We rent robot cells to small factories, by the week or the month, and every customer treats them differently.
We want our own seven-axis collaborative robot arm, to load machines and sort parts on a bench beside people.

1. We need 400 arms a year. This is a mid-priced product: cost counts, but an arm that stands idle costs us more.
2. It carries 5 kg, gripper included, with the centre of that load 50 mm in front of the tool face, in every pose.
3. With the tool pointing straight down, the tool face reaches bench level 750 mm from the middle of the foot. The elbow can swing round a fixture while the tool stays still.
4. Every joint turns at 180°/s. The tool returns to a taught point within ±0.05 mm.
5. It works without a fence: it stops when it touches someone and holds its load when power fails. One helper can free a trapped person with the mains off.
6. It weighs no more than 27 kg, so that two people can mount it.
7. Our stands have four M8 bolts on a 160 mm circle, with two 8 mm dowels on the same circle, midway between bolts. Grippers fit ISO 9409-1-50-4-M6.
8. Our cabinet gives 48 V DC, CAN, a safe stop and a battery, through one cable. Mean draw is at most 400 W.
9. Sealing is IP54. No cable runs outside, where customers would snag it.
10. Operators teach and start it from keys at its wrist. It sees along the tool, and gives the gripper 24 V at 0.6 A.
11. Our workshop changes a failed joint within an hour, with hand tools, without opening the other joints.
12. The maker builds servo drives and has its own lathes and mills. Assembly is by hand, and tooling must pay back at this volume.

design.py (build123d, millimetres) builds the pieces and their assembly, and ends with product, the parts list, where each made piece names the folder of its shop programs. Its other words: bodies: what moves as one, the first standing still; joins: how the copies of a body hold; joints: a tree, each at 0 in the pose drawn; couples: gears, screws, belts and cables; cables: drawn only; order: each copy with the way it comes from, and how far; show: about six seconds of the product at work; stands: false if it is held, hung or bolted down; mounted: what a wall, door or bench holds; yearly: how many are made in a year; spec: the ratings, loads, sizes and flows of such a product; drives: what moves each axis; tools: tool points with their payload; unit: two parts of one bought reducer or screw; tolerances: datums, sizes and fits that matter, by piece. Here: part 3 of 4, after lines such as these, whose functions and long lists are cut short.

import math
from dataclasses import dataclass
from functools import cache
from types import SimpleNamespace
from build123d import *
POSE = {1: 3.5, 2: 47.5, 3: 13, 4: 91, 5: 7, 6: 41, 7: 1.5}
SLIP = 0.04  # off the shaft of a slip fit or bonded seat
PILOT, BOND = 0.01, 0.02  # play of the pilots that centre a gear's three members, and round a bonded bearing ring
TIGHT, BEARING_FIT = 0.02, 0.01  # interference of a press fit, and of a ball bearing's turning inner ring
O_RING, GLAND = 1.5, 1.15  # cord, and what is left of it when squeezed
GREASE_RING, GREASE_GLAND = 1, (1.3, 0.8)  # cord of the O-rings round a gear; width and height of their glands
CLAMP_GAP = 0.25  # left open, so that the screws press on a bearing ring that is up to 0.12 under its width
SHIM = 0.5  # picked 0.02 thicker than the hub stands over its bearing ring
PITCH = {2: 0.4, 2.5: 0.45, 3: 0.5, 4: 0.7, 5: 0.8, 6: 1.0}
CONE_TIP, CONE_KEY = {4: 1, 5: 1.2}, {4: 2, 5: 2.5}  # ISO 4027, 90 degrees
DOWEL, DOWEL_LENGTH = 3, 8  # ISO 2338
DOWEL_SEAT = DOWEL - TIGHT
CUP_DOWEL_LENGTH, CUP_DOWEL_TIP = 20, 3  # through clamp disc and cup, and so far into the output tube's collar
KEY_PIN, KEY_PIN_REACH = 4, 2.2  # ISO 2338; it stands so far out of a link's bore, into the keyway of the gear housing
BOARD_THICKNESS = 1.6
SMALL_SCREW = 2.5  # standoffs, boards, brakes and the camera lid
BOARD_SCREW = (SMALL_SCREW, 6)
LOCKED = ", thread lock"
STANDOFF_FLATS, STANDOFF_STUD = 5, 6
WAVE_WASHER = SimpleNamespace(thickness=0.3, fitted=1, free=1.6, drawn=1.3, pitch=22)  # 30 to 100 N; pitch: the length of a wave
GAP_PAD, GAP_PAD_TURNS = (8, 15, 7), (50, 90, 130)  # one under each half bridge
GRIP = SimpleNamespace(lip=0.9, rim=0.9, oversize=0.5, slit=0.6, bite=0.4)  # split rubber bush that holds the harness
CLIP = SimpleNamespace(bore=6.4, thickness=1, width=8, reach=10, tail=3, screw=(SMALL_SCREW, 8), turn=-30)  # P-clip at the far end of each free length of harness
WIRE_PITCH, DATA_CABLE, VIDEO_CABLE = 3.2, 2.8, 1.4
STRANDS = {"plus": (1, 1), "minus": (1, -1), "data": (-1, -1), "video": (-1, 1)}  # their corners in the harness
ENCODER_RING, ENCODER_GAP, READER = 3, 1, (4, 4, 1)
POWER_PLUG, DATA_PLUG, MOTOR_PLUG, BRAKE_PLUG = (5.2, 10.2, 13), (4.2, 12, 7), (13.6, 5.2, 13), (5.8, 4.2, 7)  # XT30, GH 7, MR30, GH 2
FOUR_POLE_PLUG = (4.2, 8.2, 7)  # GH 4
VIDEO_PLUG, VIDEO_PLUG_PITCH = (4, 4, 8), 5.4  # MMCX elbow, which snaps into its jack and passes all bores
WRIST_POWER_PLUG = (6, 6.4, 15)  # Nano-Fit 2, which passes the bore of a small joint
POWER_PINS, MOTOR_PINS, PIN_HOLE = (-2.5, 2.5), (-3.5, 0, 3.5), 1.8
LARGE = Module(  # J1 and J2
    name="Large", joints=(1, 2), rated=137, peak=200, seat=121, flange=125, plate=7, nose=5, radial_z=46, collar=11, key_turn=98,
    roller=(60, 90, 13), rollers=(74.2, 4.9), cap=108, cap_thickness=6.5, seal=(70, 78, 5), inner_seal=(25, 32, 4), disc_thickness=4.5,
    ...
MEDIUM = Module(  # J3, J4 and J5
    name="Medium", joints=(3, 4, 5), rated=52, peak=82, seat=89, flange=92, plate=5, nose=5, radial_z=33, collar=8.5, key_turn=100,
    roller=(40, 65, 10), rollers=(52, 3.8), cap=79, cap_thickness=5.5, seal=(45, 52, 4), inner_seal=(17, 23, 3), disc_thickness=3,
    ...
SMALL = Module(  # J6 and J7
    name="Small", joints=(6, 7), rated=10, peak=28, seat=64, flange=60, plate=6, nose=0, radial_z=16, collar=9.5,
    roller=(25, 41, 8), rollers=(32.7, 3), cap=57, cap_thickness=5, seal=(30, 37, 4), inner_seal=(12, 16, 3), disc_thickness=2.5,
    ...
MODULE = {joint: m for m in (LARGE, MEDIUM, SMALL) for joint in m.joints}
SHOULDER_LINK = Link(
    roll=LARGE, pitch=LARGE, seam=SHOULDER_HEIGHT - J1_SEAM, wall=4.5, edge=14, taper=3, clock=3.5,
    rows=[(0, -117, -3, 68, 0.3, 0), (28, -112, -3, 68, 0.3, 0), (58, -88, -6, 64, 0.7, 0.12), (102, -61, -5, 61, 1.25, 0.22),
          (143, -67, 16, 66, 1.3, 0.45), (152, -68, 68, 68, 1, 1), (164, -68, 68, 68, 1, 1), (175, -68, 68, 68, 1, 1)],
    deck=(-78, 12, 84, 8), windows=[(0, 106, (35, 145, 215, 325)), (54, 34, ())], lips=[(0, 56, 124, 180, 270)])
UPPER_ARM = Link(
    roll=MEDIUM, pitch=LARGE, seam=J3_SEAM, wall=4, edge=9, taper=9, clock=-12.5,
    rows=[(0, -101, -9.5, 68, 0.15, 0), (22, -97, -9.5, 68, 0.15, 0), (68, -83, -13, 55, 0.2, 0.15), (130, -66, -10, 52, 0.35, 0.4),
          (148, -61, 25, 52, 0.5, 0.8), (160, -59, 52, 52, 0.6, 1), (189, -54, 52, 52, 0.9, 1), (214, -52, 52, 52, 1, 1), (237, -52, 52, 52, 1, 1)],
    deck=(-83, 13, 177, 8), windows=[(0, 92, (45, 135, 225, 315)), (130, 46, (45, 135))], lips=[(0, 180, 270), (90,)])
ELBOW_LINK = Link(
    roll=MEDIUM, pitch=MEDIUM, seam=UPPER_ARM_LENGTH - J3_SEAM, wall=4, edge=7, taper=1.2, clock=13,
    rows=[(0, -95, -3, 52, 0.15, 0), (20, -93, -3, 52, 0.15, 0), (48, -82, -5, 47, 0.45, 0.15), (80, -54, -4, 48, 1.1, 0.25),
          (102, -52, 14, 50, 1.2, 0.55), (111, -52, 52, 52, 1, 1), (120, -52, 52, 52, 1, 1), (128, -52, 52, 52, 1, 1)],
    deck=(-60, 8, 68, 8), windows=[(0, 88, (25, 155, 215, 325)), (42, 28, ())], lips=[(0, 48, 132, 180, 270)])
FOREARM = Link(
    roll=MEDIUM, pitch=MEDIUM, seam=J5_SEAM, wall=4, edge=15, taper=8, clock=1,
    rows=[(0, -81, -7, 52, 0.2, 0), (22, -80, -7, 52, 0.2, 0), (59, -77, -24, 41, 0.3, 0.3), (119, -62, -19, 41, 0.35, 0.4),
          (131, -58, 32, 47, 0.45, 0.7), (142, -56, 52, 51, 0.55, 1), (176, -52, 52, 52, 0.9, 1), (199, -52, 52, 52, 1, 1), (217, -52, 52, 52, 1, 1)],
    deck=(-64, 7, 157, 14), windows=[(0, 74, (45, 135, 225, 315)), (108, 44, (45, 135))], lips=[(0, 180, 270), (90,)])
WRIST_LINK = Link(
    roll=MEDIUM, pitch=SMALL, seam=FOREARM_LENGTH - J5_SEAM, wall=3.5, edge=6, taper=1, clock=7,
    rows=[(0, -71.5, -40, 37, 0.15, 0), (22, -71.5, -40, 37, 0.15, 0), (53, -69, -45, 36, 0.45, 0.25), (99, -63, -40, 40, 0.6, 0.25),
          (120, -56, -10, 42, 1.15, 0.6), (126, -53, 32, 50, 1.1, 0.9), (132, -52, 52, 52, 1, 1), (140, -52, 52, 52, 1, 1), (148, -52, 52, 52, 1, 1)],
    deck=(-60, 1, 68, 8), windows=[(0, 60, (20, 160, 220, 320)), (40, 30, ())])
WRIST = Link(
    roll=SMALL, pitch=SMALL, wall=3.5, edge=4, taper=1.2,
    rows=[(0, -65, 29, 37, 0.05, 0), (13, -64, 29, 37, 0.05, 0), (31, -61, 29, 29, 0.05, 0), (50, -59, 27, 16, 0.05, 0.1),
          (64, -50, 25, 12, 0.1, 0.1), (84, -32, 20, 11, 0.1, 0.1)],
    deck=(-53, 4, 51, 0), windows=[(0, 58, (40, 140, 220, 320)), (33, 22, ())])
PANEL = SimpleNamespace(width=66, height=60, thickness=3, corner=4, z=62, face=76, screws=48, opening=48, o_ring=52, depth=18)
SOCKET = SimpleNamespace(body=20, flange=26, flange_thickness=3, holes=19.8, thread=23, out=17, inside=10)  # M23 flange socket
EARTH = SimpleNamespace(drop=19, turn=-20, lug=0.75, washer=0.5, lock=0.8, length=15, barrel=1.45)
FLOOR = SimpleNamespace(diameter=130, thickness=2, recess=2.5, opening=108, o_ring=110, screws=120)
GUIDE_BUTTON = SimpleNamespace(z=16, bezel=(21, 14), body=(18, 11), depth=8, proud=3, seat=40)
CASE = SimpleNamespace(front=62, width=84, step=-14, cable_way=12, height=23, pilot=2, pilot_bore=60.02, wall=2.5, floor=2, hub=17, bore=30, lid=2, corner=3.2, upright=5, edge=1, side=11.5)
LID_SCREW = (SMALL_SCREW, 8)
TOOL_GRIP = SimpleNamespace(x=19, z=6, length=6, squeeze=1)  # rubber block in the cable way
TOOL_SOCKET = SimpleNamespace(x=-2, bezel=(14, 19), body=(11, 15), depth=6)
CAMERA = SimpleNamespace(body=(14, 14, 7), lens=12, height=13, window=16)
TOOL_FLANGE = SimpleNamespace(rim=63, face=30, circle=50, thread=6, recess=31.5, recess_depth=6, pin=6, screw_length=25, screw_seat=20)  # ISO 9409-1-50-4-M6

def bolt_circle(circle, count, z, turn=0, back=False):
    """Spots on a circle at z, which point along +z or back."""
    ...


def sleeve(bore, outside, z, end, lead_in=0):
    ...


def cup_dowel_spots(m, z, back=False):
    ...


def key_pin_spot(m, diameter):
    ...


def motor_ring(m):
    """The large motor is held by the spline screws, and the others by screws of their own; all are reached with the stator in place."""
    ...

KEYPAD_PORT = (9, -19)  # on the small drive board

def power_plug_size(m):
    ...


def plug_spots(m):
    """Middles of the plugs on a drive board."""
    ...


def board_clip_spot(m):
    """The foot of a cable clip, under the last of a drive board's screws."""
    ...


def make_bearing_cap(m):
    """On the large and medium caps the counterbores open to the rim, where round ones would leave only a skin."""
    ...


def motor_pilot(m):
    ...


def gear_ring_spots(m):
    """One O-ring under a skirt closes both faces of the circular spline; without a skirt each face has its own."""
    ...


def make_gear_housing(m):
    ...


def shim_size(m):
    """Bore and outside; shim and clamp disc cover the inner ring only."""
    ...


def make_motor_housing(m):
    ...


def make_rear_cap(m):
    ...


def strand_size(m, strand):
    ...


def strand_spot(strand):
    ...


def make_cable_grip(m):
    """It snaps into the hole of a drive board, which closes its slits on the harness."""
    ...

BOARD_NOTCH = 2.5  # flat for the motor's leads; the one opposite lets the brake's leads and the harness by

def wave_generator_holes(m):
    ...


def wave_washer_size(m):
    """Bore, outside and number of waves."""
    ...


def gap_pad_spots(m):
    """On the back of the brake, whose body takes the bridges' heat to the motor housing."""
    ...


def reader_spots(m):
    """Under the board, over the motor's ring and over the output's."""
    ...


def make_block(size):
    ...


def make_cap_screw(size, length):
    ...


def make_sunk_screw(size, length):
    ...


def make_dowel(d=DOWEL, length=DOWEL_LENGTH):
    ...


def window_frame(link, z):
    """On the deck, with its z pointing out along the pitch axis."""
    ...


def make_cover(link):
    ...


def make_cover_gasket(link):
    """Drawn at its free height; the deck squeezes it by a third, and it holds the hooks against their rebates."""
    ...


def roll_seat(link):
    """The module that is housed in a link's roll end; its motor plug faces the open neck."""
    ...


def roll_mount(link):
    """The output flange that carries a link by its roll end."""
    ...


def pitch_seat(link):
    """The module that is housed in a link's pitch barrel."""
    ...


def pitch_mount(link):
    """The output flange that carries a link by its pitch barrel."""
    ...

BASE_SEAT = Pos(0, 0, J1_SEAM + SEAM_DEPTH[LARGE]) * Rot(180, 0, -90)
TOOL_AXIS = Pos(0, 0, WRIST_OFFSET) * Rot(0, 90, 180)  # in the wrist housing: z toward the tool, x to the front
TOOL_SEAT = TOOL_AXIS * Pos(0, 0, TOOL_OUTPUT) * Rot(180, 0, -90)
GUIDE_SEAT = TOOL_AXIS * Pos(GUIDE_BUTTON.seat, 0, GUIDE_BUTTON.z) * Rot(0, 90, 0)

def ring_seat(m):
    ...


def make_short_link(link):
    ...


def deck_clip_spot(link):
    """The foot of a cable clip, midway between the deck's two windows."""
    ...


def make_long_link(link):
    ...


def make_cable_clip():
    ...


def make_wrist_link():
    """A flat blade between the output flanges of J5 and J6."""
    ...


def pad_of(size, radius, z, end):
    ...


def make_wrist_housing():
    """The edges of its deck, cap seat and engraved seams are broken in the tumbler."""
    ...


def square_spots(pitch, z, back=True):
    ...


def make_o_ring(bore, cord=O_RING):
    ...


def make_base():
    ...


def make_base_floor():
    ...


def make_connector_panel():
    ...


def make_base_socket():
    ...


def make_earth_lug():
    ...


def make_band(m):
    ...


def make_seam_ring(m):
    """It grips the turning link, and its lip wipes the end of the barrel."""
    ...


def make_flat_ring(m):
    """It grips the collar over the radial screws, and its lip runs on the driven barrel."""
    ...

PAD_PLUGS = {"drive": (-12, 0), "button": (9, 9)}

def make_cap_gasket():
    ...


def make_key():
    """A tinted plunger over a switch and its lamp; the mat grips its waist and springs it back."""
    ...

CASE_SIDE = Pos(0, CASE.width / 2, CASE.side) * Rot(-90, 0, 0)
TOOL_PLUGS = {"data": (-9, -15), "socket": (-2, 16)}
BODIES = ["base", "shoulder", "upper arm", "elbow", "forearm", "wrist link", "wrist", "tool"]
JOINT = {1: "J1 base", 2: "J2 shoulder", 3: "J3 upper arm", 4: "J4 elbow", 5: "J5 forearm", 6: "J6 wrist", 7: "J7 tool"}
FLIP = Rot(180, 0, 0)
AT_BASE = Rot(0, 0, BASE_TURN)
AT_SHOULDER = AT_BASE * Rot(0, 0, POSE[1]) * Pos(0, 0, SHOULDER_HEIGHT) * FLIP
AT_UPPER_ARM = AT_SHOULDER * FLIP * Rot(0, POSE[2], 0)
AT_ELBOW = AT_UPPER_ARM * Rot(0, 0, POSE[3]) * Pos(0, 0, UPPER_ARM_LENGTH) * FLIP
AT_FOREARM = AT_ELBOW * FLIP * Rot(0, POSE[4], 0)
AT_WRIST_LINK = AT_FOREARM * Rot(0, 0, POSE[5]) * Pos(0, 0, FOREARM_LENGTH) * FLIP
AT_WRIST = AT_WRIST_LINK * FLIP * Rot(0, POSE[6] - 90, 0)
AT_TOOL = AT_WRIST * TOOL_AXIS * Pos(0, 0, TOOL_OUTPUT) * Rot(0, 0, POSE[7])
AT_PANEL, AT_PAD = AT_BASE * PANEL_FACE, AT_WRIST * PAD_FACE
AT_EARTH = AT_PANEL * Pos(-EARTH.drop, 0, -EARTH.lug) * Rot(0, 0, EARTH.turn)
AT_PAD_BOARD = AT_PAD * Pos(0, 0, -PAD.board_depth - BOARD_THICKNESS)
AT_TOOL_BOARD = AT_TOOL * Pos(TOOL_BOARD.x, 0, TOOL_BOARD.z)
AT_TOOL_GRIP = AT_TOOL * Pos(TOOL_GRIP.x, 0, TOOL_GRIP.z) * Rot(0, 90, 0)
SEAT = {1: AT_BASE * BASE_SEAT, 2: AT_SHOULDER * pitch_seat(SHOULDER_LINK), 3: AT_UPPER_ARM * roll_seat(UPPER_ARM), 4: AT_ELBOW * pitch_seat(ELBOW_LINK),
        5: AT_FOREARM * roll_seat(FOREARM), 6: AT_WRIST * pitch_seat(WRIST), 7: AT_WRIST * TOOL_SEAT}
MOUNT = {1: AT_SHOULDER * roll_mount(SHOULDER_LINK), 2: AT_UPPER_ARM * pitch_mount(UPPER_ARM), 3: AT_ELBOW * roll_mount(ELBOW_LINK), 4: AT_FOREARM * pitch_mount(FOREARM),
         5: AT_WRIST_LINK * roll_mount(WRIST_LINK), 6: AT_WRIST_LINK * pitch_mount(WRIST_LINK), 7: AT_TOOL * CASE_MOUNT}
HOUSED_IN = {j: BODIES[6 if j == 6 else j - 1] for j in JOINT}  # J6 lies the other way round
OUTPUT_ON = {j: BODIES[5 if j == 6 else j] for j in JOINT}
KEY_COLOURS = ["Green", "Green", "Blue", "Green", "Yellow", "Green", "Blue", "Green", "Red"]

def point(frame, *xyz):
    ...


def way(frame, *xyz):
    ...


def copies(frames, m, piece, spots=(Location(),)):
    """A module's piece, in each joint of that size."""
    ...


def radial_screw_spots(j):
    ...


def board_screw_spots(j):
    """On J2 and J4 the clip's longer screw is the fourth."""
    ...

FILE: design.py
def on_board(m, *plugs):
    return [Pos(*plug_spots(m)[plug], m.board_z + BOARD_THICKNESS) for plug in plugs]


def under_board(m, reader):
    return [Pos(*reader_spots(m)[reader], m.board_z - READER[2])]


# ================================================================ cables
# The harness is two wires for the motors (2.5, 1 and 0.5 mm2), six loose PTFE cores in a braid for data, and the camera's micro-coax, all fine-stranded for torsion.
# Each length is plugged at both ends. It is held by the grip on one drive board and by a clip before the next, and lies free and without twist at its joint's zero,
# so that tube and slack turns share the joint's turning: J1 to J6 each twist it by about 360 degrees a metre at most, J5 and J6 in the same length.
# J7 winds up a coil in the camera case
JACKETS = {"plus": "red silicone", "minus": "black silicone", "data": "grey plastic", "video": "blue plastic"}
BEND, GRIP_TOP = 11, BOARD_THICKNESS + GRIP.lip
VIDEO_BEND, TURN_STEP = 6, 45
TOOL_COIL = SimpleNamespace(radius={"data": 12, "video": 9.5}, top=13.8, first=0, last=630, rise={  # (point, heading) on the way up from the tube
    "data": [((-1, 1, -5), (-0.5, 0.3, 1)), ((-3, -7, 12), (0.8, -0.6, 0.4))], "video": [((-2, 3, 2), (-0.6, 0, 1)), ((0, -5, 12), (1, -0.2, 0.3))]})
CLIPS = {2: SEAT[2] * board_clip_spot(LARGE), 3: AT_UPPER_ARM * deck_clip_spot(UPPER_ARM), 4: SEAT[4] * board_clip_spot(MEDIUM), 5: AT_FOREARM * deck_clip_spot(FOREARM)}


def slack_turns(start, end, half_width, half_depth, first, last):
    """Oval turns about z, whose middle moves from start to end between those angles."""
    count, stops = abs(last - first) // TURN_STEP, []
    drift, sweep = Vector(end) - Vector(start), math.radians(last - first)
    for share in (k / count for k in range(count + 1)):
        cos, sin = (f(math.radians(first) + share * sweep) for f in (math.cos, math.sin))
        stops.append((Vector(start) + drift * share + (half_width * cos, half_depth * sin), drift + Vector(-half_width * sin, half_depth * cos) * sweep))
    return stops


def service_loop(y, r):
    """Slack under a long link's cover; it also lets the next joint be plugged outside its barrel and then pushed in."""
    return [((13, y, 0), (1, 0, 0)), ((r - 2, y, 15 - r), (0, 0, -1)), ((0, y, -r), (-1, 0, 0)), ((-r, y - 3, 0), (0, -0.15, 1))]


CABLE_WAYS = {  # from the joint before to this one: frame, [(point, heading)] of the free length, and of the length that lies still
    1: (AT_BASE * Rot(0, 0, -90), [], [((0, -69, PANEL.z), (0, 1, 0)), ((0, -56, 49), (0, 0, -1)), ((-8, -47, 31), (-1, 1, -0.5)), ((-38, -25, 26), (-0.6, 1, 0.1))]),
    2: (AT_SHOULDER, [((0, 0, 156), (0, 0, -1)), *slack_turns((0, -28, 130), (0, -36, 77), 24, 18, 45, -675), ((6, -59, 60), (-0.5, -1, -0.2)), ((-6, -91, 44), (-0.5, -0.7, -1))], []),
    3: (AT_UPPER_ARM, [*service_loop(-69, 33), ((-12, -81, 42), (0.1, 0.5, 1))],
        [((0, -59, 115), (0.2, 1, 0.6)), ((18, -24, 128), (0.7, 0.8, 1)), ((28, -7, 142), (0.7, 0.3, 1))]),
    4: (AT_ELBOW, [*slack_turns((0, -22, 100), (0, -28, 63), 20, 15, 45, -1035), ((7, -52, 45), (-0.6, -1, 0.4)), ((0, -71, 42), (-1, -0.5, -0.3))], []),
    5: (AT_FOREARM, [*service_loop(-54, 29), ((14, -73, 11), (1, -0.2, 0.6))],
        [((-1, -60, 92), (0, 0.5, 1)), ((-1, -46, 105), (0.1, 1, 1)), ((14, -31, 122), (0.6, 1, 0.8)), ((23, -11, 128), (1, 0.7, 0.3))]),
    6: (AT_WRIST_LINK, [((13, -5, 128), (1, -0.3, 0.1)), ((28, -22, 124), (-0.1, -1, -0.1)), ((17, -41, 112), (-1, -0.8, -0.1)), ((-10, -46, 104), (-1, -0.1, -0.7)),
                        ((-21, -48, 91), (0, -0.3, -1)), ((-9, -56, 80), (1, -0.1, -0.2)), ((2, -52, 65), (-0.2, 0.2, -1)), ((6, -60, 36), (0.7, -1, -0.9)),
                        ((17, -63, -1), (0.1, -0.4, -1)), ((2, -61, -21), (-1, -0.2, -0.1)), ((-26, -63, 1), (0.3, 0, 1)), ((-11, -65, 10), (1, 0, -0.4))], []),
    7: (AT_WRIST, [], [((5, -52, 26), (-0.1, 0.2, 1)), ((-15, -27, 43), (-0.8, -0.1, 1))]),
}
LAY = {1: 15, 7: 60}  # turn of the two lengths that leave no tube


def lead(body, frame, at, heading):
    return [body, point(frame, *at), way(frame, *heading)]


def backward(path):
    return [[body, at, [-v for v in heading]] for body, at, heading in path[::-1]]


def along(body, frames, strand):
    """A strand through sections of the harness, whose z is its heading."""
    return [lead(body, frame * strand_spot(strand), (0, 0, 0), (0, 0, 1)) for frame in frames]


def bent_to(path, frame, at):
    """A path, carried on to a point in one arc."""
    body, start, heading = path[-1][0], *map(Vector, path[-1][1:])
    chord = (Vector(point(frame, *at)) - start).normalized()
    return path + [lead(body, Location(), point(frame, *at), chord * 2 * chord.dot(heading) - heading)]


def board_grip(j):
    """Its z is the way in which the harness runs."""
    face = SEAT[j] * Pos(Z=MODULE[j].board_z) * Rot(0, 0, 90)
    return face if j == 6 else face * Pos(Z=BOARD_THICKNESS) * FLIP


def cable_grips(m):
    grip = make_cable_grip(m)
    return [board_grip(j) * grip for j in m.joints]


def in_tube(j, share):
    m = MODULE[j]
    length = -m.board_z if j == 6 else m.board_z + BOARD_THICKNESS + m.nose
    return board_grip(j) * Pos(Z=share * length) * Rot(0, 0, share * (-POSE[j] if j in (2, 4) else POSE[j]))


@cache
def sections(j):
    """The harness on its way to joint j, laid without twist."""
    frame, free, still = CABLE_WAYS[j]
    in_clip = [((-CLIP.reach, side * CLIP.width / 2, CLIP.thickness + CLIP.bore / 2), (0, 1, 0)) for side in (-1, 1) if j in CLIPS]
    stops = [(Vector(point(place, *at)), Vector(way(place, *heading))) for place, run in ((frame, free), (CLIPS.get(j), in_clip), (frame, still)) for at, heading in run]
    planes = [Plane(stops[0][0], stops[0][1].cross(Vector(way(frame, 1, 0, 0))), stops[0][1]) if j in LAY else Plane(in_tube(j - 1, 1))]
    for at, heading in stops:
        side, before = planes[-1].x_dir, planes[-1].z_dir
        planes.append(Plane(at, side - (before + heading) * (side.dot(heading) / (1 + before.dot(heading))), heading))
    return [plane.location * Rot(0, 0, LAY.get(j, 0)) for plane in planes[1:]]


def plug_of(m, strand, port):
    """Its size, the middle of its top, and where the strand lies along it."""
    kind = strand if strand in ("data", "video") else "power"
    size = {"data": DATA_PLUG, "video": VIDEO_PLUG, "power": power_plug_size(m)}[kind]
    return size, *plug_spots(m)[f"{kind} {port}"], m.board_z + BOARD_THICKNESS + size[2], (kind == "power") * STRANDS[strand][1] * WIRE_PITCH / 2


def into_plug(path, j, strand, port="in"):
    """Where there is height the strands enter a plug's top, and else its end or side; the coax's elbow swivels toward it."""
    size, x, y, z, side = plug_of(MODULE[j], strand, port)
    if strand == "video":
        toward = (Vector(point(SEAT[j].inverse(), *path[-1][1])[:2]) - (x, y)).normalized()
        return bent_to(path, SEAT[j], toward * size[0] / 2 + (x, y, z - 1))
    if j == 1:
        return path + [lead(HOUSED_IN[j], SEAT[j], (x + side, y - size[1] / 2, z - 1.5), (0, 1, -0.3))]
    if j in (2, 4):
        return path + [lead(HOUSED_IN[j], SEAT[j], (x - size[0] / 2, y + 1.5 * side - (strand == "data"), z - 1.5), (1, 0.6, 0.2))]
    return path + [lead(HOUSED_IN[j], SEAT[j], (x, y + side, z), (0, {3: 0, 5: -0.5}.get(j, 1.2), -1))]


def out_of_plug(j, strand, port):
    """From a plug over the board, to the bend into its grip."""
    m = MODULE[j]
    size, x, y, z, side = plug_of(m, strand, port)
    inward = -math.copysign(1, x)
    aside, up, _ = strand_spot(strand).position
    if strand == "video":
        height = m.board_z + GRIP_TOP + VIDEO_BEND
        return [lead(HOUSED_IN[j], SEAT[j], at, (0, 1, 0)) for at in ((x, y + size[1] / 2, height), (inward * up, aside - VIDEO_BEND, height))]
    soldered = strand != "data" and m is not SMALL
    start = ((x + inward * size[0] / 2, y + 1.5 * side, z - 1.5), (inward, 0, 0)) if soldered else ((x, y + side, z), (inward, 0, 0.5))
    bend = (-inward * BEND, aside, m.board_z + GRIP_TOP + BEND + up + 2 * (m is SMALL and strand != "data"))
    return [lead(HOUSED_IN[j], SEAT[j], *start), lead(HOUSED_IN[j], SEAT[j], bend, (inward, 0, 0))]


def through_tube(j, strand):
    """From the plug on a board, through its grip, to the flange; J6 is passed the other way."""
    grip = along(HOUSED_IN[j], [board_grip(j) * Pos(Z=z) for z in (-GRIP.lip, GRIP_TOP)], strand)
    middle, flange = along(HOUSED_IN[j], [in_tube(j, 0.5)], strand), along(OUTPUT_ON[j], [in_tube(j, 1)], strand)
    return flange + middle + grip + backward(out_of_plug(j, strand, "in")) if j == 6 else out_of_plug(j, strand, "out") + grip + middle + flange


def harness(j, strand):
    """The length that feeds joint j; the coax parts early from the others, or turns back behind a board's clip."""
    path = along(BODIES[j - 1], sections(j)[:-1] if strand == "video" and j in (1, 3, 5) else sections(j), strand)
    if strand == "video" and j in (2, 4):
        path = bent_to(path, CLIPS[j], (-CLIP.reach - WIRE_PITCH / 2 - VIDEO_BEND, CLIP.width / 2 + VIDEO_BEND, CLIP.bore))
    if j > 1:
        path = backward(into_plug(backward(path), 6, strand, "out")) if j == 7 else through_tube(j - 1, strand) + path
    return path + through_tube(j, strand) if j == 6 else into_plug(path, j, strand)


def tool_cable(strand):
    """Data (CAN, logic and the tool board's ground) and video rise through their coil, wind down it, and leave by the tool's grip."""
    (x, y), r = TOOL_PLUGS["data"], TOOL_COIL.radius[strand]
    coil = TOOL_COIL.rise[strand] + slack_turns((0, 0, TOOL_COIL.top), (0, 0, TOOL_GRIP.z + WIRE_PITCH / 2), r, r, TOOL_COIL.first, TOOL_COIL.last)
    path = through_tube(7, strand)[:-1] + [lead("tool", AT_TOOL, *stop) for stop in coil] + along("tool", [AT_TOOL_GRIP * Pos(Z=z) for z in (0, TOOL_GRIP.length)], strand)
    ends = {"data": (x, y + DATA_PLUG[1] / 2, DATA_PLUG[2] - 1), "video": (-CAMERA.body[0] / 2, WIRE_PITCH / 2, CAMERA.body[2] - 1.5)}
    return bent_to(path, AT_TOOL_BOARD, ends[strand])


def motor_phase(j, phase):
    m, x = MODULE[j], phase * (MODULE[j].wire + 0.2)
    return [lead(HOUSED_IN[j], SEAT[j], at, heading) for at, heading in (
        ((x, m.stator / 2 - 3, m.web_z - 1), (0, 0.3, 1)), ((x, m.lead_radius, m.brake_z + 1), (0, 0.1, 1)), ((x, m.body / 2 - BOARD_NOTCH + 1.3, m.board_z + 1), (0, 0, 1)),
        ((MOTOR_PINS[phase + 1], plug_spots(m)["motor"][1] + MOTOR_PLUG[1] / 2, m.board_z + MOTOR_PLUG[2] - 2), (0, -0.8, 1)))]

def brake_lead(j, pole):
    m, x = MODULE[j], 0.6 * pole
    return [lead(HOUSED_IN[j], SEAT[j], at, heading) for at, heading in (
        ((x, -m.brake[0] / 2, m.brake_z + m.brake[1] - 3), (0, -1, 0.4)), ((x, -m.board_flat - 1, m.board_z + 1), (0, 0, 1)),
        ((x, plug_spots(m)["brake"][1] - BRAKE_PLUG[1] / 2, m.board_z + BRAKE_PLUG[2]), (0, 1, 0.5)))]


def keypad_lead(side):
    """3.3 V with the clock, and 0 V with the data; each twisted pair is one strand"""
    return [lead("wrist", SEAT[7], (KEYPAD_PORT[0], KEYPAD_PORT[1] + side, SMALL.board_z + BOARD_THICKNESS + FOUR_POLE_PLUG[2]), (-0.3, 0, 1)),
            lead("wrist", AT_PAD_BOARD, (PAD_PLUGS["drive"][0] + side, PAD_PLUGS["drive"][1], -FOUR_POLE_PLUG[2]), (0, -0.3, 1))]


def button_lead(side):
    barrel = AT_WRIST * TOOL_AXIS
    return [lead("wrist", AT_PAD_BOARD, (PAD_PLUGS["button"][0], PAD_PLUGS["button"][1] + side, -BRAKE_PLUG[2]), (1, 0, -0.45)),
            lead("wrist", barrel, (32, -12 - side, -8), (0.3, 0.2, 1)), lead("wrist", barrel, (34, -side, GUIDE_BUTTON.z - GUIDE_BUTTON.body[0] / 2 + 0.1), (0, 0, 1))]


def socket_lead(side):
    """24 V with the output, and 0 V with the input; each twisted pair is one strand"""
    x, y = TOOL_PLUGS["socket"]
    return [lead("tool", AT_TOOL_BOARD, (x, y + FOUR_POLE_PLUG[1] / 2, 7 + side), (-0.8, 1, 0)), lead("tool", AT_TOOL, (20, 34, CASE.side + side), (-1, 0.3, 0)),
            lead("tool", AT_TOOL * CASE_SIDE, (TOOL_SOCKET.x + TOOL_SOCKET.body[0] / 2 - 0.1, -side, -4.5), (-1, 0, 0))]


def cables():
    runs = [(strand_size(SMALL if j > 5 else MODULE[max(j - 1, 1)], strand), JACKETS[strand], harness(j, strand)) for j in JOINT for strand in STRANDS]
    runs += [(strand_size(SMALL, strand), JACKETS[strand], tool_cable(strand)) for strand in TOOL_COIL.radius]
    runs += [(MODULE[j].wire, f"{colour} plastic", motor_phase(j, phase)) for j in JOINT for phase, colour in ((-1, "yellow"), (0, "blue"), (1, "white"))]
    runs += [(1, f"{colour} plastic", brake_lead(j, pole)) for j in JOINT for pole, colour in ((-1, "red"), (1, "black"))]
    runs += [(1.4, finish, path(side)) for path in (keypad_lead, button_lead, socket_lead) for side, finish in ((-0.8, "red plastic"), (0.8, "black plastic"))]
    runs += [(2, "green plastic", [lead("base", AT_PANEL, (6, 4, PANEL.thickness - SOCKET.inside), (0.2, 1, -0.7)), lead("base", AT_PANEL, (-3, 19.5, -7), (-1, 0.2, 0.5)),
                                   lead("base", AT_EARTH, (0, EARTH.length, -EARTH.barrel), (-0.3, -1, 0.1))])]
    return [{"d": d, "finish": finish, "through": path} for d, finish, path in runs]


# ================================================================ parts list
def made(name, material, finish, **more):
    return {name: {"folder": name.lower().replace(" ", "_"), "material": material, "finish": finish, **more}}


def bought(name, what, material, finish, grams, **more):
    return {name: {"bought": what, "material": material, "finish": finish, "grams": grams, **more}}


def tapped(holes):
    return [{"male": False, "d": holes.d, "pitch": PITCH[holes.d], "from": point(s, 0, 0, 0), "to": point(s, 0, 0, holes.depth)} for s in holes.spots]


CATALOGUE = {  # ratings, and the grams of each unit's parts
    LARGE: SimpleNamespace(gear="32, hollow, 100 to 1, 137 N m", gear_g=(445, 178, 267), motor=2.4, motor_g=(291, 170, 177), roller=24.3, roller_g=(173, 127),
                           brake=2.5, brake_g=(235, 14, 28), ball_g=(33, 25, 42), seal_g=(9, 2.5), encoder_g=(13, 8), washer_g=1, shim_g=4.8),
    MEDIUM: SimpleNamespace(gear="20, hollow, high torque, 100 to 1, 52 N m", gear_g=(130, 56, 84), motor=0.75, motor_g=(89, 103, 62), roller=10.6, roller_g=(93, 67),
                            brake=1, brake_g=(110, 8, 15), ball_g=(26, 15, 18), seal_g=(3, 1.3), encoder_g=(10, 6), washer_g=0.6, shim_g=2.7),
    SMALL: SimpleNamespace(gear="14, hollow, high torque, 100 to 1, 10 N m", gear_g=(45, 18, 27), motor=0.25, motor_g=(52, 31, 28), roller=3.83, roller_g=(29, 21),
                           brake=0.25, brake_g=(52, 2.5, 11), ball_g=(18, 7, 6), seal_g=(1.8, 0.6), encoder_g=(8, 5), washer_g=0.25, shim_g=0.8)}


def module_pieces(m):
    c, n = CATALOGUE[m], m.name
    gear = f"strain wave reducer, cup component set {c.gear}"  # ordered with a large bore, and with the holes of boss and cam as drawn
    motor = f"frameless torque motor {m.stator} x {m.stack}, bore {m.rotor_bore}, {c.motor} N m, wound for 48 V and 3000 rpm"
    roller = "crossed roller bearing {} x {} x {}, split outer ring, {} kN".format(*m.roller, c.roller)
    brake = f"spring-applied brake {c.brake} N m, 48 V, hollow, bore {m.rear_bearing[0]} with two flats, floating disc, {m.brake[0]} x {m.brake[1]}"
    washer = "wave spring washer {:g} x {:g} x {w.thickness}, {} waves, free height {w.free}".format(*wave_washer_size(m), w=WAVE_WASHER)
    pieces = (made(f"{n} output flange", "aluminium 7075-T6", "anodised aluminium") | made(f"{n} bearing cap", "aluminium 6061-T6", "aluminium")
              | made(f"{n} gear housing", "aluminium 7075-T6", "aluminium") | made(f"{n} motor housing", "aluminium 6061-T6", "black anodised aluminium")
              | made(f"{n} rotor carrier", "aluminium 7075-T6", "aluminium") | made(f"{n} rear cap", "aluminium 6061-T6", "black anodised aluminium")
              | made(f"{n} clamp disc", "alloy steel 42CrMo4", "blackened steel") | made(f"{n} output tube", "alloy steel 42CrMo4", "blackened steel")
              | made(f"{n} cable liner", "PTFE", "white plastic", set=True) | made(f"{n} drive board", "FR4", "green")
              | bought(f"{n} circular spline", gear, "cast iron", "grey steel", c.gear_g[0]) | bought(f"{n} flexspline", gear, "alloy steel", "bright steel", c.gear_g[1])
              | bought(f"{n} wave generator", gear, "bearing steel", "bright steel", c.gear_g[2], threads=tapped(wave_generator_holes(m)))
              | bought(f"{n} stator", motor, "laminated silicon steel", "steel", c.motor_g[0]) | bought(f"{n} windings", motor, "copper, potted", "copper", c.motor_g[1])
              | bought(f"{n} rotor", motor, "steel ring with neodymium magnets", "nickel", c.motor_g[2])
              | bought(f"{n} roller bearing outer ring", roller, "bearing steel", "ground steel", c.roller_g[0])
              | bought(f"{n} roller bearing inner ring", roller, "bearing steel", "ground steel", c.roller_g[1])
              | bought(f"{n} brake body", brake, "mild steel S235", "zinc steel", c.brake_g[0]) | bought(f"{n} brake disc", brake, "steel disc with linings", "black linings", c.brake_g[1])
              | bought(f"{n} brake hub", brake, "stainless steel 304", "bright steel", c.brake_g[2]) | made(f"{n} cable grip", "rubber NBR", "black rubber")
              | bought(f"{n} shim", "precision shim ring {:g} x {:g} x {}, in steps of 0.01".format(*shim_size(m), SHIM), "spring steel", "bright steel", c.shim_g)
              | bought(f"{n} wave washer", washer, "spring steel", "blackened steel", c.washer_g, flexible=True)
              | {f"{n} {role} O-ring": {"bought": f"ORING {bore}x{GREASE_RING}"} for role, bore in (("cap", m.roller[1]), ("gear", motor_pilot(m)))})
    for role, sizes, grams in zip(("front", "rear", "tube"), (m.front_bearing, m.rear_bearing, m.tube_bearing), c.ball_g):
        for ring, share in (("outer", 0.65), ("inner", 0.35)):
            pieces |= bought(f"{n} {role} bearing {ring} ring", "thin section ball bearing {} x {} x {}, radial, sealed".format(*sizes), "bearing steel", "ground steel", round(share * grams, 1))
    for role, sizes, grams in zip(("output", "inner"), (m.seal, m.inner_seal), c.seal_g):
        pieces |= bought(f"{n} {role} seal", "rotary shaft seal {} x {} x {}, nbr".format(*sizes), "rubber NBR", "black rubber", grams)
    for role, bore, grams in zip(("motor", "output"), (m.rear_bearing[0], m.tube), c.encoder_g):
        encoder = f"magnetic encoder ring and reader {bore + 8}, bore {bore}, absolute 17 bit"
        pieces |= bought(f"{n} {role} encoder ring", encoder, "mild steel S235", "blackened steel", grams) | bought(f"{n} {role} encoder reader", encoder, "epoxy", "black plastic", 0.1)
    stud = {"d": SMALL_SCREW, "pitch": PITCH[SMALL_SCREW]}
    pieces |= bought(f"{n} standoff", f"male-female hexagon standoff M2.5 x {m.standoff} + 6, 5 across flats", "brass", "brass", round(0.17 * m.standoff, 1), threads=[
        {"male": True, **stud, "from": [0, 0, 0], "to": [0, 0, -STANDOFF_STUD]}, {"male": False, **stud, "from": [0, 0, m.standoff], "to": [0, 0, m.standoff - STANDOFF_STUD]}])
    rings = {"output": m.output_screws, "cap": m.cap_screws, "cup": m.cup_screws, "spline": m.spline_screws, "motor": m.motor_screws, "rotor": m.rotor_screws, "brake": m.brake_screws, "board": BOARD_SCREW}
    pieces |= {f"{n} {role} screw{LOCKED}": {"bought": "ISO4762 M{}x{}".format(*ring)} for role, ring in rings.items() if ring}  # class 12.9
    size, length, _ = m.radial_screws  # tightened crosswise, M5 to 2 N m and M4 to 1 N m
    pieces |= bought(f"{n} radial screw{LOCKED}", f"set screw with cone point, ISO 4027 M{size} x {length}, 45H", "alloy steel", "blackened steel", round(0.004 * size**2 * length, 1), threads=[
        {"male": True, "d": size, "pitch": PITCH[size], "from": [0, 0, 0], "to": [0, 0, (size - CONE_TIP[size]) / 2 - length]}])
    return pieces


def pieces():
    grey, parts = "#b2b4b5 paint", {}
    button = "sealed snap-in push switch 21 x 14 with panel gasket, IP65, momentary, 24 V, 0.1 A"
    socket = "sealed snap-in panel socket 14 x 19 with gasket and cap, IP65, 6 poles, 24 V, 1 A"
    for name in ("Base", "Shoulder link", "Upper arm", "Elbow link", "Forearm", "Wrist link", "Wrist housing"):
        parts |= made(name, "aluminium A356", grey)  # the foundry solution-treats and ages them to T6 before they are milled, which is no step of its own here
    for name in ("Shoulder cover", "Upper arm cover", "Elbow cover", "Forearm cover", "Wrist link cover", "Wrist cover", "Wrist cap"):
        parts |= made(name, "PC-ABS", grey) | bought(f"{name} gasket", "polyurethane foam gasket, formed in place, bead 2 x 1.5", "foam", "#606264 rubber", 0.4)
    for m in (LARGE, MEDIUM):
        parts |= made(f"{m.name} band", "stainless spring steel 301", "chrome", flexible=True)
        parts |= made(f"{m.name} seam ring", "rubber NBR", "black rubber") | made(f"{m.name} flat ring", "rubber NBR", "#2c2c2e rubber")
    for colour, tint in (("Green", "#35b04a"), ("Blue", "#3038c0"), ("Yellow", "#e0dc30"), ("Red", "#a02820")):
        parts |= {f"{colour} key": {"folder": "key", "material": "silicone", "finish": f"{tint} rubber"}}
    for m in CATALOGUE:
        parts |= module_pieces(m)
    return (parts | made("Small flat ring", "rubber NBR", "#a4a6a8 rubber") | made("Connector panel", "aluminium 5052-H32", grey) | made("Base floor", "aluminium 5052-H32", "aluminium")
            | made("Tool collar", "aluminium 6061-T6", "anodised aluminium") | made("Tool flange", "aluminium 7075-T6", "anodised aluminium")
            | made("Camera case", "aluminium 6061-T6", grey) | made("Camera lid", "aluminium 5052-H32", grey) | made("Status lens", "acrylic", "#1414e0 plastic")
            | made("Keypad", "silicone", "#5c5c5c rubber") | made("Keypad board", "FR4", "green") | made("Tool board", "FR4", "green")
            | bought("Base socket", "M23 hybrid flange socket with gasket, 60 V, 3 contacts of 30 A, 6 of 3 A and a coaxial one", "zinc die casting", "nickel", 45)
            | bought("Earth lug", "insulated ring terminal M3, 1.5 mm2", "tinned copper", "tin", 0.6)
            | bought("Earth lock washer", "spring lock washer M3, DIN 127 B, 3.1 x 6.2 x 0.8", "spring steel", "zinc steel", 0.1)
            | bought("Power plug", "XT30 plug in its board socket, keyed, 2 poles, 15 A", "PA6", "yellow plastic", 2)
            | bought("Wrist power plug", "Nano-Fit plug in its board socket, latching, 2 poles, 6.5 A", "PA6", "black plastic", 1)
            | bought("Motor plug", "MR30 plug in its board socket, keyed, 3 poles, 15 A, 30 A peak", "PA6", "yellow plastic", 2.6)
            | bought("Data plug", "JST GH plug in its board socket, latching, 7 poles, 1 A", "PA6", "white plastic", 0.5)
            | bought("Video plug", "MMCX elbow plug in its board jack, snap-on, coaxial, 50 ohm", "brass", "gold", 0.9)
            | bought("Four pole plug", "JST GH plug in its board socket, latching, 4 poles, 1 A", "PA6", "white plastic", 0.4)
            | bought("Two pole plug", "JST GH plug in its board socket, latching, 2 poles, 1 A", "PA6", "white plastic", 0.3)
            | bought("Guide button", button, "PA6", "#303032 plastic", 4) | bought("Guide button gasket", button, "silicone", "#303032 rubber", 0.1)
            | bought("Tool socket", socket, "PA6", "#303032 plastic", 3) | bought("Tool socket gasket", socket, "silicone", "#303032 rubber", 0.1)
            | bought("Tool socket cap", socket, "silicone", "#303032 rubber", 0.4)
            | made("Tool seal", "rubber NBR", "black rubber") | made("Tool cable grip", "rubber NBR", "black rubber") | made("Lid gasket", "silicone", "#a4a6a8 rubber")
            | bought("Gap pad", "thermal gap pad {} x {} x {}, 6 W/mK, self-adhesive".format(*GAP_PAD), "silicone", "#8c90a8 rubber", 2.5)
            | bought("Cable clip", "nylon P-clip for 6.4 mm, 8 wide, hole for M2.5", "PA6", "black plastic", 0.5)
            | bought("Camera", "camera module 14 x 14 with lens, serial control port and FPD-Link III coaxial output, 3.3 V, 0.5 W", "ABS", "black plastic", 6)
            | bought("Camera window", "glass disc 16 x 1", "glass", "clear", 0.5)
            | {"Spline dowel": {"bought": "ISO2338 3x8"}, "Output dowel": {"bought": "ISO2338 3x8"}, "Panel screw": {"bought": "ISO10642 M3x8"}, "Floor screw": {"bought": "ISO10642 M3x8"},
               f"Socket screw{LOCKED}": {"bought": "ISO4762 M3x6"}, "Earth screw": {"bought": "ISO4762 M3x5"}, "Earth washer": {"bought": "ISO7089 M3"}, "Keypad screw": {"bought": "TAPPING 2.2x6.5"},
               f"Flange screw{LOCKED}": {"bought": "ISO4762 M3x25"}, f"Lid screw{LOCKED}": {"bought": "ISO10642 M{}x{}".format(*LID_SCREW)}, f"Tool board screw{LOCKED}": {"bought": "ISO4762 M2.5x6"},
               "Cup dowel": {"bought": f"ISO2338 {DOWEL}x{CUP_DOWEL_LENGTH}"}, "Key pin": {"bought": f"ISO2338 {KEY_PIN}x{DOWEL_LENGTH}"}, f"Clip screw{LOCKED}": {"bought": "ISO4762 M{}x{}".format(*CLIP.screw)}}
            | {f"{name} O-ring": {"bought": f"ORING {bore:g}x{O_RING}"} for name, bore in (("Floor", FLOOR.o_ring), ("Panel", PANEL.o_ring), ("Collar", ring_seat(SMALL)))})


def tolerances():
    """Seats and pilots that are held closer than their process usually holds."""
    def sized(size, *seats, **more):
        return [{"at": point(frame, 0, 0, z), "d": round(d, 3), "size": size, **more} for frame, z, d in seats]

    def placed(*faces):
        return [{"at": point(Rot(0, 0, 11), r, 0, z), "place": 0.02} for r, z in faces]

    def dowelled(spots):
        return [{"at": point(spot, 0, 0, 0), "d": DOWEL_SEAT, "position": 0.02} for spot in spots]

    def seat(m, frame):
        return frame, m.spline_z - 1, m.seat

    def mount(m, frame):
        return frame, 1, m.flange

    held = {"Base": sized("H7", seat(LARGE, BASE_SEAT)), "Wrist link": sized("H7", mount(MEDIUM, roll_mount(WRIST_LINK)), mount(SMALL, pitch_mount(WRIST_LINK))),
            "Wrist housing": sized("H7", seat(SMALL, pitch_seat(WRIST)), seat(SMALL, TOOL_SEAT))}
    for name, link in (("Shoulder link", SHOULDER_LINK), ("Elbow link", ELBOW_LINK)):
        held[name] = sized("H7", mount(link.roll, roll_mount(link)), seat(link.pitch, pitch_seat(link)))
    for name, link in (("Upper arm", UPPER_ARM), ("Forearm", FOREARM)):
        held[name] = sized("H7", mount(link.pitch, pitch_mount(link)), seat(link.roll, roll_seat(link)))
    for m, axis in ((m, Location()) for m in CATALOGUE):
        held |= {f"{m.name} output flange": sized("h7", (axis, 1, m.flange - SLIP)) + sized("h6", (axis, m.roller_z + 1, m.roller[0])) + sized("H6", (axis, m.roller_z, m.tube))
                 + placed((m.roller[0] / 2 - 0.6, m.disc_z), (m.roller[0] / 2 + 1, m.roller_z)) + dowelled(cup_dowel_spots(m, m.disc_z - 2)),
                 f"{m.name} bearing cap": placed((m.roller[1] / 2 - 1, m.roller_z), (m.roller[1] / 2 + 1.5, m.housing_z - CLAMP_GAP)),
                 f"{m.name} gear housing": sized("h7", (axis, m.spline_z - 1, m.seat - SLIP)) + sized("H6", (axis, m.roller_end - 1, m.roller[1]), (axis, m.spline_z - 2, m.spline_pilot), position=0.025)
                 + placed((m.roller[1] / 2 - 1, m.roller_end), (m.cap / 2 - 0.8, m.housing_z)),
                 f"{m.name} motor housing": sized("H7", (axis, m.rim_z - 1, m.stator + SLIP))
                 + sized("H6", (axis, m.motor_z + 2, motor_pilot(m)), (axis, m.front_bearing_z + 2, m.front_bearing[1] + BOND)),
                 f"{m.name} output tube": sized("h5", (axis, m.cup_z, m.tube - PILOT), (axis, m.floor_z, m.tube - PILOT)),
                 f"{m.name} rotor carrier": sized("h6", (axis, m.carrier_z + 1, m.front_bearing[0]))
                 + sized("js6", (axis, m.rear_bearing_z + 2, m.rear_bearing[0] + BEARING_FIT)) + sized("H7", (axis, m.tube_bearing_z + 2, m.tube_bearing[1] + BOND)),
                 f"{m.name} rear cap": sized("h7", (axis, m.rim_z - 0.5, m.stator)) + sized("H6", (axis, m.rear_bearing_z + 2, m.rear_bearing[1]))}
    held["Tool flange"] = sized("h8", (Location(), TOOL_FLANGE.face - 2, TOOL_FLANGE.rim)) + sized("H7", (Location(), TOOL_FLANGE.face - 2, TOOL_FLANGE.recess))
    return {name: {"features": features} for name, features in held.items()}


# ================================================================ what moves as one, what holds, and the order of assembly
HOUSED = ("gear housing", "bearing cap", "roller bearing outer ring", "output seal", "circular spline", "motor housing", "front bearing outer ring", "stator", "windings", "rear cap",
          "rear bearing outer ring", "wave washer", "brake body", "standoff", "drive board", "cable grip", "motor encoder reader", "output encoder reader", "cap O-ring", "gear O-ring",
          "cap screw", "spline screw", "motor screw", "brake screw", "board screw", "radial screw", "Spline dowel", "Key pin", "Gap pad",
          "Power plug", "Wrist power plug", "Data plug", "Video plug", "Motor plug", "Two pole plug", "Four pole plug")
SPINNING = ("wave generator", "inner seal", "front bearing inner ring", "rotor carrier", "rotor", "rotor screw", "rear bearing inner ring", "tube bearing outer ring", "brake hub", "brake disc",
            "motor encoder ring")
DRIVEN = ("output flange", "roller bearing inner ring", "shim", "clamp disc", "flexspline", "output tube", "cable liner", "cup screw", "output screw", "tube bearing inner ring", "output encoder ring",
          "Output dowel", "Cup dowel")
ON_BOARD = ("motor encoder reader", "output encoder reader", "Power plug", "Wrist power plug", "Data plug", "Video plug", "Motor plug", "Two pole plug", "Four pole plug")
PRESSED = (("output seal", "bearing cap"), ("Spline dowel", "gear housing"), ("Output dowel", "output flange"), ("Cup dowel", "output flange"), ("inner seal", "wave generator"),
           ("front bearing inner ring", "wave generator"), ("rear bearing inner ring", "rotor carrier"), ("brake hub", "rotor carrier"))
BONDED = (("stator", "motor housing"), ("rotor", "rotor carrier"), ("motor encoder ring", "rotor carrier"), ("output encoder ring", "output tube"),
          ("front bearing outer ring", "motor housing"), ("tube bearing outer ring", "rotor carrier"))
LINKS = ["Base-1", "Shoulder link-1", "Upper arm-1", "Elbow link-1", "Forearm-1", "Wrist link-1", "Wrist housing-1"]
COVERS = {"Shoulder cover-1": (AT_SHOULDER, SHOULDER_LINK), "Upper arm cover-1": (AT_UPPER_ARM, UPPER_ARM), "Elbow cover-1": (AT_ELBOW, ELBOW_LINK),
          "Forearm cover-1": (AT_FOREARM, FOREARM), "Wrist link cover-1": (AT_WRIST_LINK, WRIST_LINK), "Wrist cover-1": (AT_WRIST, WRIST)}
SEAM_RINGS = {1: "Large seam ring-1", 3: "Medium seam ring-1", 5: "Medium seam ring-2"}
BANDS = {1: "Large band-1", 3: "Medium band-1", 5: "Medium band-2"}
FLAT_RINGS = {2: "Large flat ring-1", 4: "Medium flat ring-1", 6: "Small flat ring-1"}
KEYS = [f"{colour} key-{KEY_COLOURS[:k + 1].count(colour)}" for k, colour in enumerate(KEY_COLOURS)]
PAD_BOARD_PARTS, TOOL_BOARD_PARTS = ["Four pole plug-2", "Two pole plug-8"], ["Camera-1", "Data plug-15", "Four pole plug-3"]
BUTTON_PARTS, SOCKET_PARTS = ["Guide button-1", "Guide button gasket-1"], ["Tool socket-1", "Tool socket gasket-1", "Tool socket cap-1"]


def numbered(name, count, first=1):
    return [f"{name}-{k}" for k in range(first, first + count)]


def gasket_of(cover):
    return cover.replace("-1", " gasket-1")


def count_in(j, role):
    m = MODULE[j]
    return {"standoff": 4, "board screw": len(board_screw_spots(j)), "Power plug": 2 * (m is not SMALL), "Wrist power plug": 2 * (m is SMALL), "Data plug": 2, "Video plug": 2, "Four pole plug": int(j == 7),
            "Cup dowel": 2, "Key pin": int(m is not SMALL), "Gap pad": len(gap_pad_spots(m)), "gear O-ring": len(gear_ring_spots(m)), "motor screw": m.skirt * motor_ring(m)[2],
            "cap screw": m.cap_screws[2], "cup screw": m.cup_screws[2], "spline screw": m.spline_screws[2],
            "rotor screw": m.rotor_screws[2], "brake screw": m.brake_screws[2], "output screw": m.output_screws[2] * (j < 7), "radial screw": len(radial_screw_spots(j))}.get(role, 1)


def of(j, *roles):
    """Names of the copies in joint j; roles with a capital are shared by all sizes."""
    names = []
    for role in roles:
        shared = role[0].isupper()
        name = role if shared else f"{MODULE[j].name} {role}{LOCKED * role.endswith('screw')}"
        names += numbered(name, count_in(j, role), 1 + sum(count_in(k, role) for k in (JOINT if shared else MODULE[j].joints) if k < j))
    return names


def clip_parts(j):
    """Names of the clip before joint j's plugs, and of its screw."""
    return [f"{name}-{list(CLIPS).index(j) + 1}" for name in ("Cable clip", f"Clip screw{LOCKED}") if j in CLIPS]


def bodies():
    parts = {body: [] for body in BODIES}
    parts["base"] += ["Base-1", "Base floor-1"]
    for body, link, cover in zip(BODIES[1:], LINKS[1:], COVERS):
        parts[body] += [link, cover, gasket_of(cover)]
    for j, joint in JOINT.items():
        parts[HOUSED_IN[j]] += of(j, *HOUSED) + clip_parts(j) + [ring[j] for ring in (BANDS, FLAT_RINGS) if j in ring]
        parts[OUTPUT_ON[j]] += of(j, *DRIVEN) + [ring[j] for ring in (SEAM_RINGS,) if j in ring]
        parts[f"{joint} rotor"] = of(j, *SPINNING)
    parts["wrist"] += ["Wrist cap-1", "Wrist cap gasket-1", "Keypad-1", "Keypad board-1", *BUTTON_PARTS, "Tool collar-1", "Collar O-ring-1", "Tool seal-1",
                       *KEYS, *PAD_BOARD_PARTS, *numbered("Keypad screw", 3)]
    parts["tool"] += ["Camera case-1", "Camera lid-1", "Camera window-1", "Tool flange-1", "Tool board-1", "Status lens-1", "Lid gasket-1", "Tool cable grip-1", *SOCKET_PARTS, "Output dowel-8", *TOOL_BOARD_PARTS,
                      *numbered(f"Flange screw{LOCKED}", 8), *numbered(f"Lid screw{LOCKED}", 4), *numbered(f"Tool board screw{LOCKED}", 2)]
    return parts


def joins():
    held = [[part, *of(j, b), "press"] for j in JOINT for a, b in PRESSED for part in of(j, a)]
    held += [[*of(j, a, b), "glue"] for j in JOINT for a, b in BONDED]  # retaining compound
    held += [[pin, LINKS[j - 1], "press"] for j in JOINT for pin in of(j, "Key pin")]
    held += [[pad, *of(j, "brake body"), "glue"] for j in JOINT for pad in of(j, "Gap pad")]  # their own adhesive
    held += [[*of(j, "cable grip", "drive board"), "snap"] for j in JOINT]
    held += [[*of(j, "cable liner", "output tube"), "stake"] for j in JOINT]  # its ends are flared with a hot cone
    held += [[part, *of(j, "drive board"), "solder"] for j in JOINT for part in of(j, *ON_BOARD)]  # of a plug, only the socket is soldered
    held += [[part, "Keypad board-1", "solder"] for part in PAD_BOARD_PARTS] + [[part, "Tool board-1", "solder"] for part in TOOL_BOARD_PARTS]
    held += [[cover, link, "snap"] for cover, link in zip(COVERS, LINKS[1:])]
    held += [["Wrist cap-1", "Wrist housing-1", "snap"], ["Guide button-1", "Wrist housing-1", "snap"], ["Tool socket-1", "Camera case-1", "snap"]]
    held += [["Keypad-1", "Wrist cap-1", "snap"]] + [[key, "Keypad-1", "snap"] for key in KEYS]  # rubber heads that are pulled through their holes
    held += [[gasket_of(cover), cover, "glue"] for cover in [*COVERS, "Wrist cap-1"]]  # the foam cures on the cover, and sticks by itself
    held += [[band, LINKS[j - 1], "glue"] for j, band in BANDS.items()]  # transfer tape, which is peeled to reach the radial screws
    held += [["Collar O-ring-1", "Wrist housing-1", "press"], ["Tool collar-1", "Collar O-ring-1", "press"]]  # the grip of the squeezed ring; the collar pulls off by hand
    return held + [["Output dowel-8", "Tool flange-1", "press"], ["Tool socket cap-1", "Tool socket-1", "press"], ["Tool seal-1", "Wrist housing-1", "press"],
                   ["Status lens-1", "Camera case-1", "glue"], ["Camera window-1", "Camera lid-1", "glue"]]


def put(names, frame=None, side=1, travel=0):
    """A step of assembly: the copies come along the frame's z, from that side."""
    step = {"put": [names] if isinstance(names, str) else names}
    return step | {"from": way(frame, 0, 0, side), "travel": travel} if frame else step


def group(name, *order):
    return {"group": name, "steps": [step for step in order if step.get("put") != []]}


def module_order(j):
    length, tag = MODULE[j].board_z + 20, f"J{j}"

    def front(*roles):
        return put(of(j, *roles), SEAT[j], -1, length)

    def rear(*roles):
        return put(of(j, *roles), SEAT[j], 1, length)

    def built(name, *order):
        return group(f"{tag} {name}", *order), put(f"@{tag} {name}", SEAT[j], 1, length)

    *under_spline, under_motor = of(j, "gear O-ring")
    # Both groups are pressed together on the bench: the cam into its bearing, whose inner ring stands on a sleeve in the open motor bore, and bearing and hub onto the upright carrier.
    motor = built("motor housing", put(of(j, "motor housing")), rear("front bearing outer ring", "front bearing inner ring"), front("wave generator"), front("inner seal"))
    rotor = built("rotor", put(of(j, "rotor carrier")), front("rotor"), rear("rear bearing outer ring", "rear bearing inner ring"), rear("brake hub"))
    return group(f"{tag} module",  # flange, clamp disc, cup and collar are laid together with anaerobic sealant, which keeps the grease from their screws and bore
                 put(of(j, "gear housing")), rear("Spline dowel"), front("roller bearing outer ring", "roller bearing inner ring"), front("cap O-ring"), front("bearing cap"), front("cap screw"),
                 front("output seal"), front("output flange"), front("Output dowel"), rear("Cup dowel"), rear("shim"), rear("clamp disc"), rear("flexspline"), rear("output tube"), front("cup screw"),
                 put(under_spline, SEAT[j], 1, length), rear("circular spline"), put(under_motor, SEAT[j], 1, length),
                 *((rear("spline screw"), *motor, rear("motor screw")) if MODULE[j].skirt else (*motor, rear("spline screw"))), rear("stator", "windings"),
                 *rotor, rear("rotor screw"), rear("tube bearing outer ring", "tube bearing inner ring"), rear("rear cap"), rear("standoff"),
                 rear("wave washer"), rear("brake body", "brake disc"), rear("brake screw"), rear("motor encoder ring"), rear("output encoder ring"), rear("cable liner"), rear("Gap pad"),
                 *built("drive", put(of(j, "drive board")), front(*ON_BOARD[:2]), put(of(j, *ON_BOARD[2:]), SEAT[j], 1, 20)),
                 rear("board screw"), put(of(j, "cable grip"), SEAT[j], 1, 20))


def foamed(cover):
    return put(cover), {"put": [gasket_of(cover)], "in_place": "poured"}


def radial_order(j):
    return [put(name, spot, 1, 20) for name, spot in zip(of(j, "radial screw"), radial_screw_spots(j))]


def order():
    """Each module gets its own length of harness before its grip is snapped in, and is plugged to the length before as it goes in; the steps leave the cables out"""
    work = [put("Base-1")]
    for j in range(1, 6):
        work += [put(of(j, "Key pin"), SEAT[j] * key_pin_spot(MODULE[j], 0), -1, 20),
                 group(BODIES[j], put(LINKS[j]), *([put(SEAM_RINGS[j], SEAT[j], 1, 20)] if j in SEAM_RINGS else []), module_order(j), put(f"@J{j} module", SEAT[j], 1, 70),
                       put(of(j, "output screw"), SEAT[j], 1, 160)),
                 put(f"@{BODIES[j]}", SEAT[j], -1, 170), *radial_order(j), {"put": [(BANDS | FLAT_RINGS)[j]], "in_place": "wound" if j in BANDS else "opened"},
                 *(put(part, CLIPS[j], 1, 30) for part in clip_parts(j))]
    work += [group("wrist", put("Wrist housing-1"), put(BUTTON_PARTS, AT_WRIST * GUIDE_SEAT, 1, 20),
                   module_order(7), put("@J7 module", SEAT[7], -1, 120), *radial_order(7), put("Tool seal-1", SEAT[7], -1, 20), put("Collar O-ring-1", SEAT[7], -1, 40), put("Tool collar-1", SEAT[7], -1, 40),
                   module_order(6), put("@J6 module", SEAT[6], -1, 120), *radial_order(6), put(FLAT_RINGS[6], SEAT[6], -1, 40)),
             put("@wrist", SEAT[6], 1, 150), put(of(6, "output screw"), SEAT[6], -1, 30),
             put("Camera case-1", AT_TOOL, 1, 20), put(["Status lens-1", *SOCKET_PARTS], AT_TOOL * CASE_SIDE, 1, 20),
             group("tool board", put("Tool board-1"), put(TOOL_BOARD_PARTS, AT_TOOL, 1, 20)), put("@tool board", AT_TOOL, 1, 40), put(numbered(f"Tool board screw{LOCKED}", 2), AT_TOOL, 1, 40),
             put("Tool cable grip-1", AT_TOOL, 1, 30),
             group("tool flange", put("Tool flange-1"), put("Output dowel-8", AT_TOOL, -1, 20)), put("@tool flange", AT_TOOL, 1, 30), put(numbered(f"Flange screw{LOCKED}", 8), AT_TOOL, 1, 50),
             put("Lid gasket-1", AT_TOOL, 1, 20),
             group("camera lid", put("Camera lid-1"), put("Camera window-1", AT_TOOL, -1, 10)), put("@camera lid", AT_TOOL, 1, 20), put(numbered(f"Lid screw{LOCKED}", 4), AT_TOOL, 1, 20),
             group("wrist cap", *foamed("Wrist cap-1"), group("keypad", put("Keypad-1"), put(KEYS, AT_PAD, -1, 20)), put("@keypad", AT_PAD, 1, 20),
                   group("keypad board", put("Keypad board-1"), put(PAD_BOARD_PARTS, AT_PAD, -1, 20)), put("@keypad board", AT_PAD, -1, 30), put(numbered("Keypad screw", 3), AT_PAD, -1, 30)),
             put("@wrist cap", AT_PAD, 1, 30),
             group("panel", put("Connector panel-1"), put("Base socket-1", AT_PANEL, 1, 20), put(numbered(f"Socket screw{LOCKED}", 4), AT_PANEL, 1, 30),
                   *(put(f"Earth {part}-1", AT_PANEL, -1, 20) for part in ("lug", "washer", "lock washer", "screw"))),
             put("Panel O-ring-1", AT_PANEL, 1, 10), put("@panel", AT_PANEL, 1, 30), put(numbered("Panel screw", 4), AT_PANEL, 1, 30),
             put("Floor O-ring-1", AT_BASE, -1, 10), put("Base floor-1", AT_BASE, -1, 20), put(numbered("Floor screw", 4), AT_BASE, -1, 20)]
    for cover, (frame, link) in COVERS.items():
        name = cover.removesuffix("-1").lower()
        work += [group(name, *foamed(cover)), put(f"@{name}", frame * window_frame(link, 0), 1, 45)]
    return work


AXIS = {j: way(frame, 0, 1 - j % 2, j % 2) for j, frame in zip(JOINT, (AT_BASE, AT_UPPER_ARM, AT_UPPER_ARM, AT_FOREARM, AT_FOREARM, AT_WRIST, AT_TOOL))}


def reach(*angles, seconds):
    return {"move": {JOINT[j]: angle - POSE[j] for j, angle in zip(JOINT, angles)}, "seconds": seconds}


if __name__ == "__main__":
    reader, power_plug, wrist_power_plug, motor_plug = map(make_block, (READER, POWER_PLUG, WRIST_POWER_PLUG, MOTOR_PLUG))
    data_plug, video_plug, four_pole_plug, two_pole_plug = map(make_block, (DATA_PLUG, VIDEO_PLUG, FOUR_POLE_PLUG, BRAKE_PLUG))
    dowel, cup_dowel, key_pin = make_dowel(), make_dowel(length=CUP_DOWEL_LENGTH), make_dowel(KEY_PIN)
    key, clip, gap_pad = make_key(), make_cable_clip(), pad_of(GAP_PAD[:2], 0.5, 0, GAP_PAD[2])
    assembly = Compound(children=[
        AT_BASE * make_base(),  # Base-1
        AT_SHOULDER * make_short_link(SHOULDER_LINK),  # Shoulder link-1
        AT_UPPER_ARM * make_long_link(UPPER_ARM),  # Upper arm-1
        AT_ELBOW * make_short_link(ELBOW_LINK),  # Elbow link-1
        AT_FOREARM * make_long_link(FOREARM),  # Forearm-1
        AT_WRIST_LINK * make_wrist_link(),  # Wrist link-1
        AT_WRIST * make_wrist_housing(),  # Wrist housing-1
        AT_SHOULDER * make_cover(SHOULDER_LINK),  # Shoulder cover-1
        AT_UPPER_ARM * make_cover(UPPER_ARM),  # Upper arm cover-1
        AT_ELBOW * make_cover(ELBOW_LINK),  # Elbow cover-1

        AT_FOREARM * make_cover(FOREARM),  # Forearm cover-1
        AT_WRIST_LINK * make_cover(WRIST_LINK),  # Wrist link cover-1
        AT_WRIST * make_cover(WRIST),  # Wrist cover-1
        AT_SHOULDER * make_cover_gasket(SHOULDER_LINK),  # Shoulder cover gasket-1
        AT_UPPER_ARM * make_cover_gasket(UPPER_ARM),  # Upper arm cover gasket-1
        AT_ELBOW * make_cover_gasket(ELBOW_LINK),  # Elbow cover gasket-1
        AT_FOREARM * make_cover_gasket(FOREARM),  # Forearm cover gasket-1
        AT_WRIST_LINK * make_cover_gasket(WRIST_LINK),  # Wrist link cover gasket-1
        AT_WRIST * make_cover_gasket(WRIST),  # Wrist cover gasket-1
        AT_WRIST * make_cap_gasket(),  # Wrist cap gasket-1
        SEAT[1] * Pos(Z=LARGE.radial_z) * Rot(Z=-90) * make_band(LARGE),  # Large band-1
        *[SEAT[j] * Pos(Z=MEDIUM.radial_z) * Rot(Z=90) * make_band(MEDIUM) for j in (3, 5)],  # Medium band
        MOUNT[1] * make_seam_ring(LARGE),  # Large seam ring-1
        *[MOUNT[j] * make_seam_ring(MEDIUM) for j in (3, 5)],  # Medium seam ring
        SEAT[2] * make_flat_ring(LARGE),  # Large flat ring-1
        SEAT[4] * make_flat_ring(MEDIUM),  # Medium flat ring-1
        SEAT[6] * make_flat_ring(SMALL),  # Small flat ring-1
        AT_BASE * Pos(Z=FLOOR.recess - FLOOR.thickness) * make_base_floor(),  # Base floor-1
        *[AT_BASE * spot * FLIP * make_sunk_screw(3, 8) for spot in bolt_circle(FLOOR.screws, 4, FLOOR.recess - FLOOR.thickness)],  # Floor screw
        AT_BASE * Pos(Z=FLOOR.recess + GLAND / 2) * make_o_ring(FLOOR.o_ring),  # Floor O-ring-1
        AT_PANEL * Pos(Z=-GLAND / 2) * make_o_ring(PANEL.o_ring),  # Panel O-ring-1
        AT_PANEL * make_connector_panel(),  # Connector panel-1
        *[AT_PANEL * spot * make_sunk_screw(3, 8) for spot in square_spots(PANEL.screws, PANEL.thickness, False)],  # Panel screw
        AT_PANEL * Pos(Z=PANEL.thickness) * make_base_socket(),  # Base socket-1
        *[AT_PANEL * spot * make_cap_screw(3, 6) for spot in square_spots(SOCKET.holes, PANEL.thickness + SOCKET.flange_thickness, False)],  # Socket screw, thread lock
        AT_EARTH * make_earth_lug(),  # Earth lug-1
        AT_EARTH * FLIP * sleeve(3.2, 7, 0, EARTH.washer),  # Earth washer-1
        AT_EARTH * FLIP * Pos(Z=EARTH.washer) * sleeve(3.1, 6.2, 0, EARTH.lock),  # Earth lock washer-1
        AT_EARTH * FLIP * Pos(Z=EARTH.washer + EARTH.lock) * make_cap_screw(3, 5),  # Earth screw-1
        *copies(SEAT, LARGE, make_gear_housing(LARGE)),  # Large gear housing
        *copies(SEAT, LARGE, make_bearing_cap(LARGE)),  # Large bearing cap
        *copies(SEAT, LARGE, make_motor_housing(LARGE)),  # Large motor housing
        *copies(SEAT, LARGE, make_rear_cap(LARGE)),  # Large rear cap
